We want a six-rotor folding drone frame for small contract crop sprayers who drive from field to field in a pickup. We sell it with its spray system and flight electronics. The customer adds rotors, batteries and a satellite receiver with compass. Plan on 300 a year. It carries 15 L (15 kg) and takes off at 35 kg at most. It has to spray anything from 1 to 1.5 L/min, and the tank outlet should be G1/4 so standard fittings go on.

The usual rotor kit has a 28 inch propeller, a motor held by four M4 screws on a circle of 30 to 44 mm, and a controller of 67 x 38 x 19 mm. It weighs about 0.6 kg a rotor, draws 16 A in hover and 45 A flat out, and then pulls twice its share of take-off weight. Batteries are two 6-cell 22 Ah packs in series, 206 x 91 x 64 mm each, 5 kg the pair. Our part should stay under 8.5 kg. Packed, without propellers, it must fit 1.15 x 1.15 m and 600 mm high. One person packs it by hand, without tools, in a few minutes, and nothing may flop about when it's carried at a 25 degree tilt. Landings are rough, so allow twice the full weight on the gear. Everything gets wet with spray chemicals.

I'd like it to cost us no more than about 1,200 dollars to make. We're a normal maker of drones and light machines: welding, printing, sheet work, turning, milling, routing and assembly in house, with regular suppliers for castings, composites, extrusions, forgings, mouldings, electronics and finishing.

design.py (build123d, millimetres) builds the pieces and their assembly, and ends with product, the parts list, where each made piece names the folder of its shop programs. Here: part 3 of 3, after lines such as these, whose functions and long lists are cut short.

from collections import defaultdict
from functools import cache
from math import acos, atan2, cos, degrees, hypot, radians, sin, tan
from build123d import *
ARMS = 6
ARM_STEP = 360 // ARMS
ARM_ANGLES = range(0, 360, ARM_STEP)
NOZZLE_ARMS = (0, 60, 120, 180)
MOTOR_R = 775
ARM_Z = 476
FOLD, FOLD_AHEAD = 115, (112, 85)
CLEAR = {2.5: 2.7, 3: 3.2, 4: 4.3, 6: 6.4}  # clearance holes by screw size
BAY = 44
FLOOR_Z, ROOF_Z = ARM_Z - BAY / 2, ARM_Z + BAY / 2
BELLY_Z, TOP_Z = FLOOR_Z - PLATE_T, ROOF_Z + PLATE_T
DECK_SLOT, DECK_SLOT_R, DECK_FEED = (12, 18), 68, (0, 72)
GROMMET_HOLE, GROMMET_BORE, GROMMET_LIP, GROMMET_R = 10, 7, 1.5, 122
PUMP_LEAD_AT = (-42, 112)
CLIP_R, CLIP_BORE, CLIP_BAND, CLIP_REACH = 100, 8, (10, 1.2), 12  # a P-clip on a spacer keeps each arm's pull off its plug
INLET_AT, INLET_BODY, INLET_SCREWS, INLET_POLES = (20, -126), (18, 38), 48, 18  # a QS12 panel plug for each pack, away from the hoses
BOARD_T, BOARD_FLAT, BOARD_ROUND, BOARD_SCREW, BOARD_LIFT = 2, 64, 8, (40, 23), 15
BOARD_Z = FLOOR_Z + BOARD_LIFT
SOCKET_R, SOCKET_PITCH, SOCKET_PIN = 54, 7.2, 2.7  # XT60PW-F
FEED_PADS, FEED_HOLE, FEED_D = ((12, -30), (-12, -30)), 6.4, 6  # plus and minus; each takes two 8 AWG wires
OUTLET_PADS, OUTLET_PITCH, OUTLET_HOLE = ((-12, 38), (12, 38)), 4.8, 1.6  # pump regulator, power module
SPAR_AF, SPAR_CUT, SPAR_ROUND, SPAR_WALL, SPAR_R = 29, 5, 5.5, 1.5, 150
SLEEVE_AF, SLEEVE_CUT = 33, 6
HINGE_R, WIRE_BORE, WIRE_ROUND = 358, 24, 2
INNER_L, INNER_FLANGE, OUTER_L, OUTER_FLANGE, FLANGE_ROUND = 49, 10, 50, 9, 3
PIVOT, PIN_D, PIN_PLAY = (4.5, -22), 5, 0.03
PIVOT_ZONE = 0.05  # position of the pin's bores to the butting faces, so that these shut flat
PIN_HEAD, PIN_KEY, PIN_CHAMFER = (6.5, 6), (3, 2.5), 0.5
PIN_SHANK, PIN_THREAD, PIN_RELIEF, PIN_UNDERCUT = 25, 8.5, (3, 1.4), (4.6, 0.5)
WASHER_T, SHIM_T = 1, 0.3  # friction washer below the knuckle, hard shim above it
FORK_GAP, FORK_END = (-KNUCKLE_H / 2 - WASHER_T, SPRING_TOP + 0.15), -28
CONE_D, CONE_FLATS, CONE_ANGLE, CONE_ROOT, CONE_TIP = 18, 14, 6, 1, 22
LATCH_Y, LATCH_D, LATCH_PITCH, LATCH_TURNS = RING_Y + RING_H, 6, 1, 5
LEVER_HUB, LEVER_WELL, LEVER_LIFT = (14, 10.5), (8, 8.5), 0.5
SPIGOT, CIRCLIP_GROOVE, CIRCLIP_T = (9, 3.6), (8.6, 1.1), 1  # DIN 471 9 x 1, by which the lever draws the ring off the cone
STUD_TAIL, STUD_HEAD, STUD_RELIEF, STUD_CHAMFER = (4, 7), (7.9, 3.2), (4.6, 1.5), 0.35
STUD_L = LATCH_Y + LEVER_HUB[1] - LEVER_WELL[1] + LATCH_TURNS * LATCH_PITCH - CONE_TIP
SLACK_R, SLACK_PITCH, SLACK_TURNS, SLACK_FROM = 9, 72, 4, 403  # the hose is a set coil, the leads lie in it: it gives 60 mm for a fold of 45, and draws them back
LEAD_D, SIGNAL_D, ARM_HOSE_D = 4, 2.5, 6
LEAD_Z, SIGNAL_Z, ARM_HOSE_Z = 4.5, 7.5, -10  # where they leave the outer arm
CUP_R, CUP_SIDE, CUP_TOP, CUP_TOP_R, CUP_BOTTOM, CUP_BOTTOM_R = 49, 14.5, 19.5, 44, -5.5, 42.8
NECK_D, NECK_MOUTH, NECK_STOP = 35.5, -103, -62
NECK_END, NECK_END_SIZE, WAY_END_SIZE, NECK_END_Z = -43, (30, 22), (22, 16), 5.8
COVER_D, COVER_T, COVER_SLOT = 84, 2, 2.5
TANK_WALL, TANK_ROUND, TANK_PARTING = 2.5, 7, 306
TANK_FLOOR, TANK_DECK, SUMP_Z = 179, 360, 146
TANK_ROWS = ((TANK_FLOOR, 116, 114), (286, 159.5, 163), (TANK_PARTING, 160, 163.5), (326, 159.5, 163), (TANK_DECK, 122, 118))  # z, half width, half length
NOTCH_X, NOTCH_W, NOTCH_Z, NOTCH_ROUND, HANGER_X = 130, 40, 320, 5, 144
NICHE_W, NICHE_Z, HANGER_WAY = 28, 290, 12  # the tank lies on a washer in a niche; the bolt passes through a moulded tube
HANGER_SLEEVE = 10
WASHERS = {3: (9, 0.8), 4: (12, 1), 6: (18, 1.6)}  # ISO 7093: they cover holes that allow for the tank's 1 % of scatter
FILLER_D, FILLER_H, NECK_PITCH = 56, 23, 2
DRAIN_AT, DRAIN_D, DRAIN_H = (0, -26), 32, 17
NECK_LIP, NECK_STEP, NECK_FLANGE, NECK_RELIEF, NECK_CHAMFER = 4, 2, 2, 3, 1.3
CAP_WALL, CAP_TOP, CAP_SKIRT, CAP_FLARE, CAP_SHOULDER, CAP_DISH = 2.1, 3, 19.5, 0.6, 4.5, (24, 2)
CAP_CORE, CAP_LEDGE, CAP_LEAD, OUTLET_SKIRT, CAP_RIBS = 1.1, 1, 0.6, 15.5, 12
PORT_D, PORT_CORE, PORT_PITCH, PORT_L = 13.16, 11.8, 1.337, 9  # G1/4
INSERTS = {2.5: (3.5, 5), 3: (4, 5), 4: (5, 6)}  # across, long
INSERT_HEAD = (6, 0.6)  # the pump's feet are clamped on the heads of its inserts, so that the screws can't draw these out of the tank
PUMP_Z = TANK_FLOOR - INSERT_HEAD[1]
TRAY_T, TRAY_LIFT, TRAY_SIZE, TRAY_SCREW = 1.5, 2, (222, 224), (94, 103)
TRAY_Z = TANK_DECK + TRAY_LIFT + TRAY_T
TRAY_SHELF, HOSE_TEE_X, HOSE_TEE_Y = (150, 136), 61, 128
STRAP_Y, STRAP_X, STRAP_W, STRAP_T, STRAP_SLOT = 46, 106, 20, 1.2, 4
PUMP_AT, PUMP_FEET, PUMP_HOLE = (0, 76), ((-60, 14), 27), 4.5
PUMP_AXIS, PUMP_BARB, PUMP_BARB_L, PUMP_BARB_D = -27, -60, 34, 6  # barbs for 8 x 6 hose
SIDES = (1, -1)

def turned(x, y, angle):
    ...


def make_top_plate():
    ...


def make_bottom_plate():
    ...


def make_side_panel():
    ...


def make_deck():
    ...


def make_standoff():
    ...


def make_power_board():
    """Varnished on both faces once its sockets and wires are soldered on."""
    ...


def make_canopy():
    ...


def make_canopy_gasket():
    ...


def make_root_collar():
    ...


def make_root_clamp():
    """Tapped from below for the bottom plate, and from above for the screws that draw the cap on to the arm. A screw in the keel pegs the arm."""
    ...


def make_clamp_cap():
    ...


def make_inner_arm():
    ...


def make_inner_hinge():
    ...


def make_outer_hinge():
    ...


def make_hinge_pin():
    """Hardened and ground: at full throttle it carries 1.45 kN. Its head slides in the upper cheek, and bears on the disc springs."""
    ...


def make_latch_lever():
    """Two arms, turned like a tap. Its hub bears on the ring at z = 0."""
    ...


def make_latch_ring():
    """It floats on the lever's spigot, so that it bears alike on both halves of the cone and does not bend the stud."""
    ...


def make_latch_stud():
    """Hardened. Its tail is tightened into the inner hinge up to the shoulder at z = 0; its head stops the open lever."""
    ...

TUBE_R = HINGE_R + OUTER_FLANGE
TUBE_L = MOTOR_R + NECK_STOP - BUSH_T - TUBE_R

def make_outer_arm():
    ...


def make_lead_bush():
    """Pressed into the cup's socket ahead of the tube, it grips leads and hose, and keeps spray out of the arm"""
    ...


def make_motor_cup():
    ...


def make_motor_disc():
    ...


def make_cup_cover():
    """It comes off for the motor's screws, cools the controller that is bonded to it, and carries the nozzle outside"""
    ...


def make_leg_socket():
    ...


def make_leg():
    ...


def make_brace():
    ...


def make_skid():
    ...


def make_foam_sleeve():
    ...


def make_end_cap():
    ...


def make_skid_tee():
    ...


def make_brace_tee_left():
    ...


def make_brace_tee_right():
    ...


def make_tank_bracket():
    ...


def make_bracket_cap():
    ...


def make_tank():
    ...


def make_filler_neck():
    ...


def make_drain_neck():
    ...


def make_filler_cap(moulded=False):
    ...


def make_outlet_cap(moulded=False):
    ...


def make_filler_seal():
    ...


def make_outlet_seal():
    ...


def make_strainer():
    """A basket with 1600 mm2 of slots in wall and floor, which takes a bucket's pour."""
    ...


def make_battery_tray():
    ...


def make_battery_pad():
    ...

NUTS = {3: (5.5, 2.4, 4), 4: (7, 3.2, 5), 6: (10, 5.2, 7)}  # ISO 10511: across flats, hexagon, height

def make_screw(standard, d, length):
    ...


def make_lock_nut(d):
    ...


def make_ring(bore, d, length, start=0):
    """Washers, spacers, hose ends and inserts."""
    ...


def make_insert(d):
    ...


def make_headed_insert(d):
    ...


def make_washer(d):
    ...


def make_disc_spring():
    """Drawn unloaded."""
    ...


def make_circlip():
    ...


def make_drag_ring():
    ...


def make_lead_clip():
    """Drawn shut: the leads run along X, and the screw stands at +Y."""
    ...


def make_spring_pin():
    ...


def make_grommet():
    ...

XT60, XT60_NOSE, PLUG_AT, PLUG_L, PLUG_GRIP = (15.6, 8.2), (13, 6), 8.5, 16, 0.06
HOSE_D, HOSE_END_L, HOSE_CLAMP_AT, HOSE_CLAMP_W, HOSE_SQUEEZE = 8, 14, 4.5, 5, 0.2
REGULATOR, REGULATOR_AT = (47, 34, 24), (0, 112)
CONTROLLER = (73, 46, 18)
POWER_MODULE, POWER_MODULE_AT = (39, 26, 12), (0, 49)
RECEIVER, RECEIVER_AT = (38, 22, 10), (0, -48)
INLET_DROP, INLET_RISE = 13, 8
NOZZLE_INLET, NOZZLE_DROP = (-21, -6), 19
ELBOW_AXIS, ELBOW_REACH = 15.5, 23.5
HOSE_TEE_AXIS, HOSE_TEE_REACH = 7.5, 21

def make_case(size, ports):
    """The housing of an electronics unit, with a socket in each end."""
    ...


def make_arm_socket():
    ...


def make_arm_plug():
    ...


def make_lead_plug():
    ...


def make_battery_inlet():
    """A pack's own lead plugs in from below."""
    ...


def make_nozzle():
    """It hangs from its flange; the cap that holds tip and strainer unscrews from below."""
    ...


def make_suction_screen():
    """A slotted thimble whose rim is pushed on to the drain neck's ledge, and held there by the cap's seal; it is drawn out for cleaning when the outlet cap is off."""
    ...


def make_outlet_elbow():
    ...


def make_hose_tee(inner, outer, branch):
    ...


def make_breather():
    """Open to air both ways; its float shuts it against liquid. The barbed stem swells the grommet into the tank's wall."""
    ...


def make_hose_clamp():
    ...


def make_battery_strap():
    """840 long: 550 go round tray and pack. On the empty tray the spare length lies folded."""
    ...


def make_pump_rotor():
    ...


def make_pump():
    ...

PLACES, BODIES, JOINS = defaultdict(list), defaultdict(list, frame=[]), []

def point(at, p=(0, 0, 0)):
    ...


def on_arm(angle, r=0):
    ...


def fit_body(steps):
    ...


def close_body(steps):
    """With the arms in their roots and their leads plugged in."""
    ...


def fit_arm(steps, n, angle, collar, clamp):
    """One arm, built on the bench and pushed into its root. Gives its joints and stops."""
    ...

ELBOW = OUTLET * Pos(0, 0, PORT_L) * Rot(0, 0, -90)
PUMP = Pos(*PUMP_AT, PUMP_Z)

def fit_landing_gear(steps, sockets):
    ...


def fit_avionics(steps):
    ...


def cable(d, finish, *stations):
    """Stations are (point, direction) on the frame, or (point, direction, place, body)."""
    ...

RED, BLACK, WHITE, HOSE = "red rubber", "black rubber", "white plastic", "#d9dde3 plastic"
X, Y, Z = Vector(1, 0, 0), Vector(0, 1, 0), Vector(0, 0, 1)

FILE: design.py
def along_arm(n, angle, y, z):
    """The run of one lead through inner arm, hinge, outer arm and bush."""
    at, phases = on_arm(angle), [degrees(atan2(z, y)) + 45 + 90 * k for k in range(4 * SLACK_TURNS)]
    twist = [((SLACK_FROM + k * SLACK_PITCH / 4, *turned(SLACK_R, 0, a)), (SLACK_PITCH / radians(360), *turned(0, SLACK_R, a))) for k, a in enumerate(phases)]
    bundled = max(z, -LEAD_Z)
    outer = [((TUBE_R, y, bundled), X), *twist, ((TUBE_R + TUBE_L, y, z), X), ((MOTOR_R + NECK_STOP, y, z), X)]
    return [*[((r, y, bundled), X, at, "frame") for r in (SPAR_R, HINGE_R - INNER_FLANGE)], *[(*station, at, f"outer arm {n}") for station in outer]]

def arm_cables(n, angle):
    at, plug = on_arm(angle), (SOCKET_R + PLUG_AT + PLUG_L, BOARD_Z + BOARD_T + XT60[1] / 2 - ARM_Z)

    def clip(y, z):
        return [((CLIP_R + s * CLIP_BAND[0] / 2, y, BOARD_Z + CLIP_BAND[1] + CLIP_BORE / 2 - ARM_Z + z), X, at, "frame") for s in (-1, 1)]

    leads = [cable(LEAD_D, colour, ((plug[0], s * SOCKET_PITCH / 2, plug[1]), X, at, "frame"), *clip(s * LEAD_D / 2, 0), *along_arm(n, angle, s * SOCKET_PITCH / 2, LEAD_Z))
             for s, colour in ((1, RED), (-1, BLACK))]
    edge = CONTROLLER[0] / 2 if angle % 180 == 0 else CONTROLLER[1] / 2 / sin(radians(ARM_STEP))
    leads.append(cable(SIGNAL_D, WHITE, ((edge, 0, TOP_Z - ARM_Z + 9), X, at, "frame"), ((DECK_SLOT_R, 0, BAY / 2 + 1), (1, 0, -1.5), at, "frame"),
                       *clip(0, (CLIP_BORE - SIGNAL_D) / 2), *along_arm(n, angle, 0, SIGNAL_Z)))
    return leads


def spray_hoses():
    tee_z, barb = TRAY_Z + HOSE_TEE_AXIS, Vector(*PUMP_AT, PUMP_Z + PUMP_BARB)
    behind = TANK_ROWS[2][2] + 18
    hoses = [cable(HOSE_D, HOSE, (point(ELBOW, (ELBOW_REACH, 0, ELBOW_AXIS)), Y), (barb - Y * PUMP_BARB_L, Y)),
             cable(HOSE_D, HOSE, (barb + Y * PUMP_BARB_L, Y), ((0, behind, barb.Z + 70), Z), ((0, behind, tee_z + HOSE_TEE_REACH), Z),
                   ((0, (behind + HOSE_TEE_Y) / 2, tee_z + HOSE_TEE_REACH + (behind - HOSE_TEE_Y) / 2), -Y), ((0, HOSE_TEE_Y, tee_z + HOSE_TEE_REACH), -Z)),
             *[cable(HOSE_D, HOSE, ((s * HOSE_TEE_REACH, HOSE_TEE_Y, tee_z), X * s), ((s * (HOSE_TEE_X - HOSE_TEE_REACH), HOSE_TEE_Y, tee_z), X * s)) for s in SIDES]]
    for n, angle in enumerate(NOZZLE_ARMS, 1):
        s, at = (1 if angle < 90 else -1), on_arm(angle)
        if angle % 180:
            start = [((s * HOSE_TEE_X, HOSE_TEE_Y, tee_z + HOSE_TEE_REACH), Z)]
        else:
            start = [((s * (HOSE_TEE_X + HOSE_TEE_REACH), HOSE_TEE_Y, tee_z), X * s), ((s * 114, 96, tee_z), -Y), ((s * 118, 40, tee_z), -Y), ((s * GROMMET_R, 0, tee_z + 40), Z)]
        under_cup = (((NECK_END - 6, 0, ARM_HOSE_Z), X), ((NOZZLE_INLET[0], 0, CUP_BOTTOM - COVER_T + NOZZLE_INLET[1]), X))
        hoses.append(cable(ARM_HOSE_D, HOSE, *start, ((GROMMET_R, 0, BELLY_Z - ARM_Z - 3), Z, at, "frame"), *along_arm(n, angle, 0, ARM_HOSE_Z),
                           *[(*station, on_arm(angle, MOTOR_R), f"outer arm {n}") for station in under_cup]))
    return hoses


def supply_cables():
    """Two wires side by side for each pole: the inlets' rear poles feed the board, and a link in front joins one pack's minus to the other's plus."""
    (x, y), pole, arch, wires = INLET_AT, FLOOR_Z + INLET_RISE, ROOF_Z - 5, []
    rear, front = y + INLET_POLES / 2, y - INLET_POLES / 2
    for k in (FEED_D / 2, -FEED_D / 2):
        for s, (u, v), colour in zip(SIDES, FEED_PADS, (RED, BLACK)):
            wires.append(cable(FEED_D, colour, ((s * x + k, rear, pole), Z), ((s * x + k, rear + 30, arch), Y), ((u + k, v - 21, arch), Y), ((u + k, v, BOARD_Z + BOARD_T), -Z)))
        wires.append(cable(FEED_D, BLACK, ((x, front + k, pole), Z), ((0, front + k, pole + x), -X), ((-x, front + k, pole), -Z)))
    return wires


def body_cables():
    board, deck, lying, coil = BOARD_Z + BOARD_T, TOP_Z + 8, TRAY_Z + 3 * STRAP_T + 4, 68
    (rx, ry), (gx, gy) = REGULATOR_AT, PUMP_LEAD_AT
    return [
        cable(3, BLACK, ((*OUTLET_PADS[0], board), Z), ((-12, 56, board + 14), Y), ((-12, ry - REGULATOR[1] / 2, FLOOR_Z + 16), Y)),
        cable(3, BLACK, ((*OUTLET_PADS[1], board), Z), ((8, 54, board + 13), Y), ((*DECK_FEED, ROOF_Z), Z), ((0, POWER_MODULE_AT[1] + POWER_MODULE[1] / 2, deck + 2), -Y)),
        cable(3, BLACK, ((0, POWER_MODULE_AT[1] - POWER_MODULE[1] / 2, deck), -Y), ((0, CONTROLLER[1] / 2, deck), -Y)),
        cable(2, WHITE, ((0, RECEIVER_AT[1] + RECEIVER[1] / 2, deck - 2), Y), ((0, -CONTROLLER[1] / 2, deck - 2), Y)),
        cable(2, WHITE, ((28, CONTROLLER[1] / 2, deck), Y), ((38, 56, ROOF_Z + 1), (0, 1, -1.5)), ((18, ry - REGULATOR[1] / 2, FLOOR_Z + 20), Y)),
        # The pump's lead has a spare turn, so that the tank can be lowered. It lies loose on the empty tray, and on top of the packs when they are in.
        cable(6, BLACK, ((rx - REGULATOR[0] / 2, ry, FLOOR_Z + 20.5), -X), ((gx, gy, FLOOR_Z + 2), -Z), ((gx, gy, BELLY_Z - 4), -Z), ((-54, 76, lying + 18), (-0.2, -1, -0.8)),
              ((10 - coil, -15, lying), -Y), ((10, -15 - coil, lying), X), ((10 + coil, -15, lying), Y), ((30, 52, lying), (-1, 0.6, 0)), ((-28, 120, lying + 20), Y),
              ((-22, 178, TRAY_Z - 10), -Z), ((-22, 178, TANK_FLOOR + 30), -Z), ((-80, 135, TANK_FLOOR - 18), (-1, -0.8, -0.2)),
              ((-100, 98, TANK_FLOOR - 18), -Y), ((PUMP_AT[0] - 76, PUMP_AT[1], PUMP_Z + PUMP_AXIS + 12), X))]


def made(material, finish, *names, **more):
    return {name: {"folder": name.removesuffix(" red").removesuffix(" black").lower().replace(" ", "_"), "material": material, "finish": finish, **more} for name in names}


def unit(name, material, finish, grams, **more):
    return {"bought": name, "material": material, "finish": finish, "grams": grams, **more}


def thread(d, pitch, start, end, male=False):
    return {"male": male, "d": d, "pitch": pitch, "from": list(start), "to": list(end)}


def pin_bores(way, *bores):
    """The bores (across, height) of a hinge half, placed from its butting face and from the top and side of its flange."""
    h = SLEEVE_AF / 2
    datums = [[0, 0, h - 1], [way * FLANGE_ROUND, 0, h], [way * FLANGE_ROUND, h, WIRE_BORE / 2]]
    return {"datums": datums, "features": [{"at": [*PIVOT, round(z)], "d": d, "size": "H7", "position": PIVOT_ZONE} for d, z in bores]}


SCREWS = {**{f"Screw M{d}x{l}": ("ISO7380", d, l) for d, l in ((2.5, 6), (3, 6), (3, 8), (3, 10), (3, 12), (3, 30), (4, 10), (6, 45))},
          **{f"Cap screw M3x{l}": ("ISO4762", 3, l) for l in (8, 10, 14, 16, 30)},
          "Countersunk screw M2.5x8": ("ISO10642", 2.5, 8)}

if __name__ == "__main__":
    order, joints, stops = [], [], []
    collars, root_clamps, leg_sockets = fit_body(order)
    for number, root in enumerate(zip(ARM_ANGLES, collars, root_clamps), 1):
        arm_joints, arm_stops = fit_arm(order, number, *root)
        joints += arm_joints
        stops += arm_stops
    close_body(order)
    fit_landing_gear(order, leg_sockets)
    fit_avionics(order)

    def copies(name, piece):
        return [at * piece for at in PLACES[name]]

    def screws(name):
        return copies(name, make_screw(*SCREWS[name]))

    collar, inner_hinge, outer_hinge, cup = make_root_collar(), make_inner_hinge(), make_outer_hinge(), make_motor_cup()
    lever, latch_ring = make_latch_lever(), make_latch_ring()
    assembly = Compound(children=[
        *copies("Bottom plate", make_bottom_plate()),  # Bottom plate
        *copies("Top plate", make_top_plate()),  # Top plate
        *copies("Side panel", make_side_panel()),  # Side panel
        *copies("Deck", make_deck()),  # Deck
        *copies("Standoff", make_standoff()),  # Standoff
        *copies("Power board", make_power_board()),  # Power board
        *copies("Canopy", make_canopy()),  # Canopy
        *copies("Canopy gasket", make_canopy_gasket()),  # Canopy gasket
        *copies("Root clamp", make_root_clamp()),  # Root clamp
        *copies("Clamp cap", make_clamp_cap()),  # Clamp cap
        *copies("Inner arm", make_inner_arm()),  # Inner arm
        *copies("Root collar red", collar),  # Root collar red
        *copies("Root collar black", collar),  # Root collar black
        *copies("Inner hinge red", inner_hinge),  # Inner hinge red
        *copies("Inner hinge black", inner_hinge),  # Inner hinge black
        *copies("Outer hinge red", outer_hinge),  # Outer hinge red
        *copies("Outer hinge black", outer_hinge),  # Outer hinge black
        *copies("Latch lever red", lever),  # Latch lever red
        *copies("Latch lever black", lever),  # Latch lever black
        *copies("Latch ring red", latch_ring),  # Latch ring red
        *copies("Latch ring black", latch_ring),  # Latch ring black
        *copies("Latch stud", make_latch_stud()),  # Latch stud
        *copies("Motor cup red", cup),  # Motor cup red
        *copies("Motor cup black", cup),  # Motor cup black
        *copies("Hinge pin", make_hinge_pin()),  # Hinge pin
        *copies("Outer arm", make_outer_arm()),  # Outer arm
        *copies("Motor disc", make_motor_disc()),  # Motor disc
        *copies("Cup cover", make_cup_cover()),  # Cup cover
        *copies("Lead bush", make_lead_bush()),  # Lead bush
        *copies("Leg socket", make_leg_socket()),  # Leg socket
        *copies("Leg", make_leg()),  # Leg
        *copies("Brace", make_brace()),  # Brace
        *copies("Skid", make_skid()),  # Skid
        *copies("Skid tee", make_skid_tee()),  # Skid tee
        *copies("Brace tee left", make_brace_tee_left()),  # Brace tee left
        *copies("Brace tee right", make_brace_tee_right()),  # Brace tee right
        *copies("Foam sleeve", make_foam_sleeve()),  # Foam sleeve
        *copies("End cap", make_end_cap()),  # End cap
        *copies("Tank bracket", make_tank_bracket()),  # Tank bracket
        *copies("Bracket cap", make_bracket_cap()),  # Bracket cap
        *copies("Tank", make_tank()),  # Tank
        *copies("Filler neck", make_filler_neck()),  # Filler neck
        *copies("Drain neck", make_drain_neck()),  # Drain neck
        *copies("Filler cap", make_filler_cap()),  # Filler cap
        *copies("Outlet cap", make_outlet_cap()),  # Outlet cap
        *copies("Filler seal", make_filler_seal()),  # Filler seal
        *copies("Outlet seal", make_outlet_seal()),  # Outlet seal
        *copies("Strainer", make_strainer()),  # Strainer
        *copies("Battery tray", make_battery_tray()),  # Battery tray
        *copies("Battery pad", make_battery_pad()),  # Battery pad
        *copies("Battery strap", make_battery_strap()),  # Battery strap
        *copies("Pump", make_pump()),  # Pump
        *copies("Pump rotor", make_pump_rotor()),  # Pump rotor
        *copies("Nozzle", make_nozzle()),  # Nozzle
        *copies("Outlet elbow", make_outlet_elbow()),  # Outlet elbow
        *copies("Suction screen", make_suction_screen()),  # Suction screen
        *copies("Breather", make_breather()),  # Breather
        *copies("Hose end", make_ring(PUMP_BARB_D, HOSE_D, HOSE_END_L)),  # Hose end
        *copies("Hose clamp", make_hose_clamp()),  # Hose clamp
        *copies("Hose tee", make_hose_tee(8, 8, 8)),  # Hose tee
        *copies("Reducing tee right", make_hose_tee(8, 6, 6)),  # Reducing tee right
        *copies("Reducing tee left", make_hose_tee(6, 8, 6)),  # Reducing tee left
        *copies("Arm socket", make_arm_socket()),  # Arm socket
        *copies("Arm plug", make_arm_plug()),  # Arm plug
        *copies("Battery inlet", make_battery_inlet()),  # Battery inlet
        *copies("Grommet", make_grommet()),  # Grommet
        *copies("Lead clip", make_lead_clip()),  # Lead clip
        *copies("Motor lead plug", make_lead_plug()),  # Motor lead plug
        *copies("Pump regulator", make_case(REGULATOR, 12)),  # Pump regulator
        *copies("Flight controller", make_case(CONTROLLER, 32)),  # Flight controller
        *copies("Power module", make_case(POWER_MODULE, 10)),  # Power module
        *copies("Receiver", make_case(RECEIVER, 14)),  # Receiver
        *copies("Thrust washer", make_ring(5.3, 10, WASHER_T)),  # Thrust washer
        *copies("Shim", make_ring(5.1, 10, SHIM_T)),  # Shim
        *copies("Disc spring", make_disc_spring()),  # Disc spring
        *copies("Circlip", make_circlip()),  # Circlip
        *copies("Drag ring", make_drag_ring()),  # Drag ring
        *copies("Spring pin", make_spring_pin()),  # Spring pin
        *copies("Tray spacer", make_ring(CLEAR[4], WASHERS[4][0], TRAY_LIFT)),  # Tray spacer
        *copies("Board spacer", make_ring(3, 6, BOARD_LIFT)),  # Board spacer
        *copies("Hanger sleeve", make_ring(CLEAR[6], HANGER_SLEEVE, NOTCH_Z - NICHE_Z)),  # Hanger sleeve
        *copies("Washer M3", make_washer(3)),  # Washer M3
        *copies("Washer M4", make_washer(4)),  # Washer M4
        *copies("Washer M6", make_washer(6)),  # Washer M6
        *copies("Lock nut M3", make_lock_nut(3)),  # Lock nut M3
        *copies("Lock nut M4", make_lock_nut(4)),  # Lock nut M4
        *copies("Lock nut M6", make_lock_nut(6)),  # Lock nut M6
        *copies("Insert M2.5", make_insert(2.5)),  # Insert M2.5
        *copies("Insert M3", make_headed_insert(3)),  # Insert M3
        *copies("Insert M4", make_insert(4)),  # Insert M4
        *screws("Screw M2.5x6"),  # Screw M2.5x6
        *screws("Screw M3x6"),  # Screw M3x6
        *screws("Screw M3x8"),  # Screw M3x8
        *screws("Screw M3x10"),  # Screw M3x10
        *screws("Screw M3x12"),  # Screw M3x12
        *screws("Screw M3x30"),  # Screw M3x30
        *screws("Screw M4x10"),  # Screw M4x10
        *screws("Screw M6x45"),  # Screw M6x45
        *screws("Cap screw M3x8"),  # Cap screw M3x8
        *screws("Cap screw M3x10"),  # Cap screw M3x10
        *screws("Cap screw M3x14"),  # Cap screw M3x14
        *screws("Cap screw M3x16"),  # Cap screw M3x16
        *screws("Cap screw M3x30"),  # Cap screw M3x30
        *screws("Countersunk screw M2.5x8"),  # Countersunk screw M2.5x8
    ])

    NUMBERS = range(1, ARMS + 1)
    CARBON, BLACK_ANODISED, RED_ANODISED, NYLON = "#34363d plastic", "#1b1c20 anodised aluminium", "#e2402e anodised aluminium", "#24252b plastic"
    MILKY, CAP_WHITE = "#dde2e9 plastic", "#dfe1ea plastic"
    HINGE_THREADS = {"Inner hinge": [thread(STUD_TAIL[0], 0.7, (0, CONE_TIP, 0), (0, WIRE_BORE / 2 + WIRE_ROUND, 0))], "Outer hinge": [], "Latch ring": [],
                     "Latch lever": [thread(LATCH_D, LATCH_PITCH, (0, 0, -SPIGOT[1]), (0, 0, LEVER_HUB[1] - LEVER_WELL[1]))]}
    CLOSE_SIZES = {"Inner hinge": pin_bores(-1, (PIN_D, 0)), "Outer hinge": pin_bores(1, (PIN_D, FORK_GAP[0] - 2), (PIN_HEAD[0], FORK_GAP[1] + 2)), "Latch ring": {}}
    PUMP_NAME = "diaphragm spray pump with DC motor 12 V 25 W, 3600 rpm, 2 L/min, 4.8 bar, with a bypass valve that opens at 3.5 bar"
    product = {
        "name": "Six-arm folding spraying drone airframe, 15 L",
        "yearly": 300,
        "pieces": {
            **made("phenolic laminate", CARBON, "Top plate", "Bottom plate", "Side panel", "Deck", "Motor disc", "Outer arm", "Leg", "Brace"),
            **{name: piece for kind, threads in HINGE_THREADS.items() for colour, finish in (("red", RED_ANODISED), ("black", BLACK_ANODISED))
               for name, piece in made("aluminium 7075-T6", finish, f"{kind} {colour}", threads=threads).items()},
            **made("aluminium 7075-T6", BLACK_ANODISED, "Skid"),
            **made("aluminium 6061-T6", RED_ANODISED, "Root collar red"),
            **made("aluminium 6061-T6", BLACK_ANODISED, "Root collar black", "Standoff", "Leg socket", "Tank bracket"),
            **made("aluminium 6063-T6", BLACK_ANODISED, "Inner arm", "Root clamp", "Clamp cap", "Bracket cap"),
            **made("aluminium 5052-H32", BLACK_ANODISED, "Cup cover"),
            **made("stainless steel 420", "stainless steel", "Hinge pin"),
            **made("stainless steel 420", "stainless steel", "Latch stud", threads=[thread(STUD_TAIL[0], 0.7, (0, 0, -PIN_RELIEF[1]), (0, 0, -STUD_TAIL[1]), True),
                                                                                    thread(LATCH_D, LATCH_PITCH, (0, 0, 0), (0, 0, STUD_L - STUD_RELIEF[1]), True)]),
            **made("PA6-GF30", "#fa5a50 plastic", "Motor cup red"),
            **made("PA6-GF30", NYLON, "Motor cup black", "Skid tee", "Brace tee left", "Brace tee right"),
            **made("ASA", "#2c303b plastic", "Canopy"),
            **made("foam", "#2b2c31 foam", "Foam sleeve", "Canopy gasket"),
            **made("rubber EPDM", "black rubber", "End cap", "Battery pad", "Lead bush", "Filler seal", "Outlet seal"),
            **made("HDPE", MILKY, "Tank"),
            **made("HDPE", MILKY, "Filler neck", threads=[thread(FILLER_D, NECK_PITCH, (0, 0, NECK_FLANGE + NECK_RELIEF), (0, 0, FILLER_H), True)]),
            **made("HDPE", MILKY, "Drain neck", threads=[thread(DRAIN_D, NECK_PITCH, (0, 0, NECK_FLANGE + NECK_RELIEF), (0, 0, DRAIN_H), True)]),
            **made("PP", CAP_WHITE, "Filler cap", threads=[thread(FILLER_D, NECK_PITCH, (0, 0, -CAP_LEDGE), (0, 0, -CAP_SKIRT))]),
            **made("PP", CAP_WHITE, "Outlet cap", threads=[thread(DRAIN_D, NECK_PITCH, (0, 0, -CAP_LEDGE), (0, 0, -OUTLET_SKIRT)), thread(PORT_D, PORT_PITCH, (0, 0, 0), (0, 0, PORT_L))]),
            **made("PA12", CAP_WHITE, "Strainer"),
            **made("aluminium 5052-H32", "#d5d9df paint", "Battery tray"),
            **made("FR4", "black plastic", "Power board"),
            **{name: {"bought": f"{standard} M{d}x{l}", "material": "stainless steel 304", "finish": "stainless steel" if name in ("Countersunk screw M2.5x8", "Cap screw M3x16") else "blackened steel"}
               for name, (standard, d, l) in SCREWS.items()},
            **{f"Lock nut M{d}": {"bought": f"ISO10511 M{d}", "material": "stainless steel 304", "finish": "blackened steel"} for d in NUTS},
            **{f"Insert M{d}": {"bought": f"INSERT M{d}x{INSERTS[d][1]}"} for d in (2.5, 4)},
            "Insert M3": unit("headed brass heat-set insert M3, knurled, 4 x 5, head 6 x 0.6", "brass", "brass", 0.34, threads=[thread(3, 0.5, (0, 0, INSERT_HEAD[1]), (0, 0, -INSERTS[3][1]))]),
            **{f"Washer M{d}": unit(f"large washer ISO7093 M{d}, {WASHERS[d][0]} x {WASHERS[d][1]}", "stainless steel 304", "blackened steel", grams) for d, grams in ((3, 0.35), (4, 0.78), (6, 2.8))},
            "Thrust washer": unit("phenolic fabric friction washer 5.3 x 10 x 1", "phenolic laminate", "brown plastic", 0.08),
            "Disc spring": unit("disc spring DIN 2093 A, 10 x 5.2 x 0.5, 325 N", "stainless spring steel 301", "stainless steel", 0.22, flexible=True),
            "Shim": unit("hardened shim ring DIN 988 5 x 10 x 0.3", "stainless spring steel 301", "stainless steel", 0.14),
            "Circlip": unit("shaft circlip DIN 471 9 x 1, groove 8.6 x 1.1", "stainless spring steel 301", "stainless steel", 0.3, flexible=True),
            "Drag ring": {"bought": "ORING 6x1", "material": "rubber EPDM", "finish": "black rubber"},
            "Lead clip": unit("nylon P-clip 8 mm, 10 wide, M3, black", "PA6", "black plastic", 0.75, flexible=True),
            "Hanger sleeve": unit("aluminium round spacer M6 x 30, plain, outside 10", "aluminium", "aluminium", 3.8),
            "Spring pin": unit("slotted spring pin ISO 8752 3 x 4", "stainless spring steel 301", "blackened steel", 0.13),
            "Tray spacer": unit("nylon spacer washer M4, 4.3 x 12 x 2", "PA6", "white plastic", 0.22),
            "Board spacer": unit("aluminium round spacer M3 x 15, threaded, outside 6", "aluminium", "aluminium", 0.9, threads=[thread(3, 0.5, (0, 0, 0), (0, 0, BOARD_LIFT))]),
            "Grommet": unit("rubber grommet for a 10 mm hole, 10 x 7, 2.5 mm panel", "rubber", "black rubber", 0.6),
            "Arm socket": unit("XT60PW-F board socket 60 A", "PA6", "yellow plastic", 4),
            "Arm plug": unit("XT60-M plug 60 A", "PA6", "yellow plastic", 4),
            "Motor lead plug": unit("XT60I-F plug 60 A with signal pin", "PA6", "black plastic", 4),
            "Battery inlet": unit("QS12 anti-spark panel plug 300 A", "PA6", "black plastic", 48, threads=[thread(3, 0.5, (0, s * INLET_SCREWS / 2, 0), (0, s * INLET_SCREWS / 2, 4)) for s in SIDES]),
            "Pump regulator": unit("pump speed regulator module, 15-60 V in, 12 V 6 A out, servo pulse input", "aluminium", "black paint", 72),
            "Flight controller": unit("flight controller module 5 V 5 W with inertial and pressure sensors", "aluminium", "dark grey paint", 87),
            "Power module": unit("power module, 11-55 V in, 5 V 3 A out", "aluminium", "black paint", 24),
            "Receiver": unit("radio receiver module 2.4 GHz 5 V 0.5 W", "ABS", "black plastic", 12),
            "Pump": unit(PUMP_NAME, "PA6-GF30", "black plastic", 260),
            "Pump rotor": unit(PUMP_NAME, "steel", "steel", 110),
            "Nozzle": unit("flat-fan spray nozzle 110-01, 0.39 L/min at 3 bar, in a flanged holder with screw cap, 100-mesh check-valve strainer and 6 mm push-in inlet", "acetal", "black plastic", 9),
            "Suction screen": unit("suction screen, 0.5 mm slots, 18 x 30, for a 24 mm bore", "PP", "white plastic", 1.6),
            "Outlet elbow": unit("push-in swivel elbow G1/4 with O-ring, 8 mm tube, 10 bar", "PBT", "black plastic", 21, threads=[thread(PORT_D, PORT_PITCH, (0, 0, 0), (0, 0, -7), True)]),
            "Hose tee": unit("push-in tee 8 mm with mounting foot, 10 bar", "PBT", "black plastic", 11),
            "Reducing tee right": unit("push-in reducing tee 8-6-6 mm with mounting foot, 10 bar", "PBT", "black plastic", 9),
            "Reducing tee left": unit("push-in reducing tee 6-8-6 mm with mounting foot, 10 bar", "PBT", "black plastic", 9),
            "Breather": unit("tank breather with float valve, 4 mm bore, barbed stem for a 7 mm grommet", "PP", "white plastic", 1.5),
            "Hose end": unit("polyurethane spray hose 8 x 6, 7 bar", "TPU", HOSE, 0.4),
            "Hose clamp": unit("single-ear hose clamp 7 to 8.7 mm, 5 wide", "stainless steel 304", "stainless steel", 0.8),
            "Battery strap": unit("hook-and-loop webbing strap with buckle, 20 x 840", "fabric", "#c9cdd4 fabric", 18, flexible=True),
        },
        "tolerances": {f"{kind} {colour}": {"general": "ISO 2768-fH", **close} for kind, close in CLOSE_SIZES.items() for colour in ("red", "black")},
        "bodies": dict(BODIES),
        "joins": JOINS,
        "joints": [*joints, {"name": "pump", "type": "hinge", "on": "frame", "moves": "pump rotor", "at": point(PUMP, (0, 0, PUMP_AXIS)), "axis": [1, 0, 0]}],
        "stops": stops,
        "drives": [{"joint": "pump", "by": ["Pump-1", "Pump rotor-1"], "rated": 0.05, "peak": 0.15, "speed": 21600}],
        "tools": [{"on": "Tank-1", "at": [0, 0, 280], "payload_kg": 15}],
        "carries": [{"on": ["Tank-1"], "newtons": 150}, {"on": ["Battery tray-1"], "newtons": 50}],
        # 44.4 V, 96 A in hover, 270 A at full throttle: each of the buyer's two 6-cell packs plugs into its own 300 A anti-spark inlet (pulling either cuts every drive).
        #   The inlets are linked in series and feed the power board by two 8 AWG silicone wires a pole. As on every such aircraft, no fuse lies before the rotors.
        # 44.4 V, 16 A an arm (45 A peak): 60 A arm socket, 12 AWG silicone pair, motor lead plug for the buyer's controller; its signal wire comes from the flight controller.
        # 12 V, 2 A: board fuse F1, twin lead, pump regulator (pulse wire from the flight controller), twin lead, pump motor.
        # 5 V, 1 A: board fuse F2, twin lead, power module, flight controller, receiver.
        # Liquid: suction screen, outlet elbow, 8 mm hose, pump, three tees, a 6 mm hose through each of four arms, nozzle: 1 to 1.5 L/min at 1.3 to 2.8 bar. Air comes in by the breather.
        #   The pump moves 0.56 mL a turn. With every nozzle blocked its bypass holds 3.5 bar, which at 65 % efficiency takes 0.048 N m.
        "cables": [*[lead for n, a in zip(NUMBERS, ARM_ANGLES) for lead in arm_cables(n, a)], *supply_cables(), *body_cables(), *spray_hoses()],
        "order": order,
        "show": [{"move": {"pump": 1440}, "seconds": 0.8, "steady": True},
                 {"move": {f"latch {n}": 360 * LATCH_TURNS for n in NUMBERS}, "seconds": 1},
                 {"move": {f"fold {n}": FOLD for n in NUMBERS}, "seconds": 1.8},
                 {"move": {f"fold {n}": 0 for n in NUMBERS}, "seconds": 1.8},
                 {"move": {f"latch {n}": 0 for n in NUMBERS}, "seconds": 1}],
        "spec": {"grams": 6500 + 1000, "volts": 44.4, "mates": [["Outlet cap-1", "G1/4"]],
                 "loads": [{"on": "Motor disc-1", "newtons": 115, "way": [0, 0, 1]}],  # one rotor at full throttle, twice its share of 35 kg: 48 N m at the hinge
                 "flows": [{"of": "water", "bar": 0, "in": [0, 0, TANK_PARTING], "out": point(ELBOW, (ELBOW_REACH - 2, 0, ELBOW_AXIS)), "bore": 5},
                           {"of": "water", "bar": 4.8, "in": point(PUMP, (0, 2 - PUMP_BARB_L, PUMP_BARB)), "out": point(PUMP, (0, PUMP_BARB_L - 2, PUMP_BARB)), "bore": 4}]},
    }
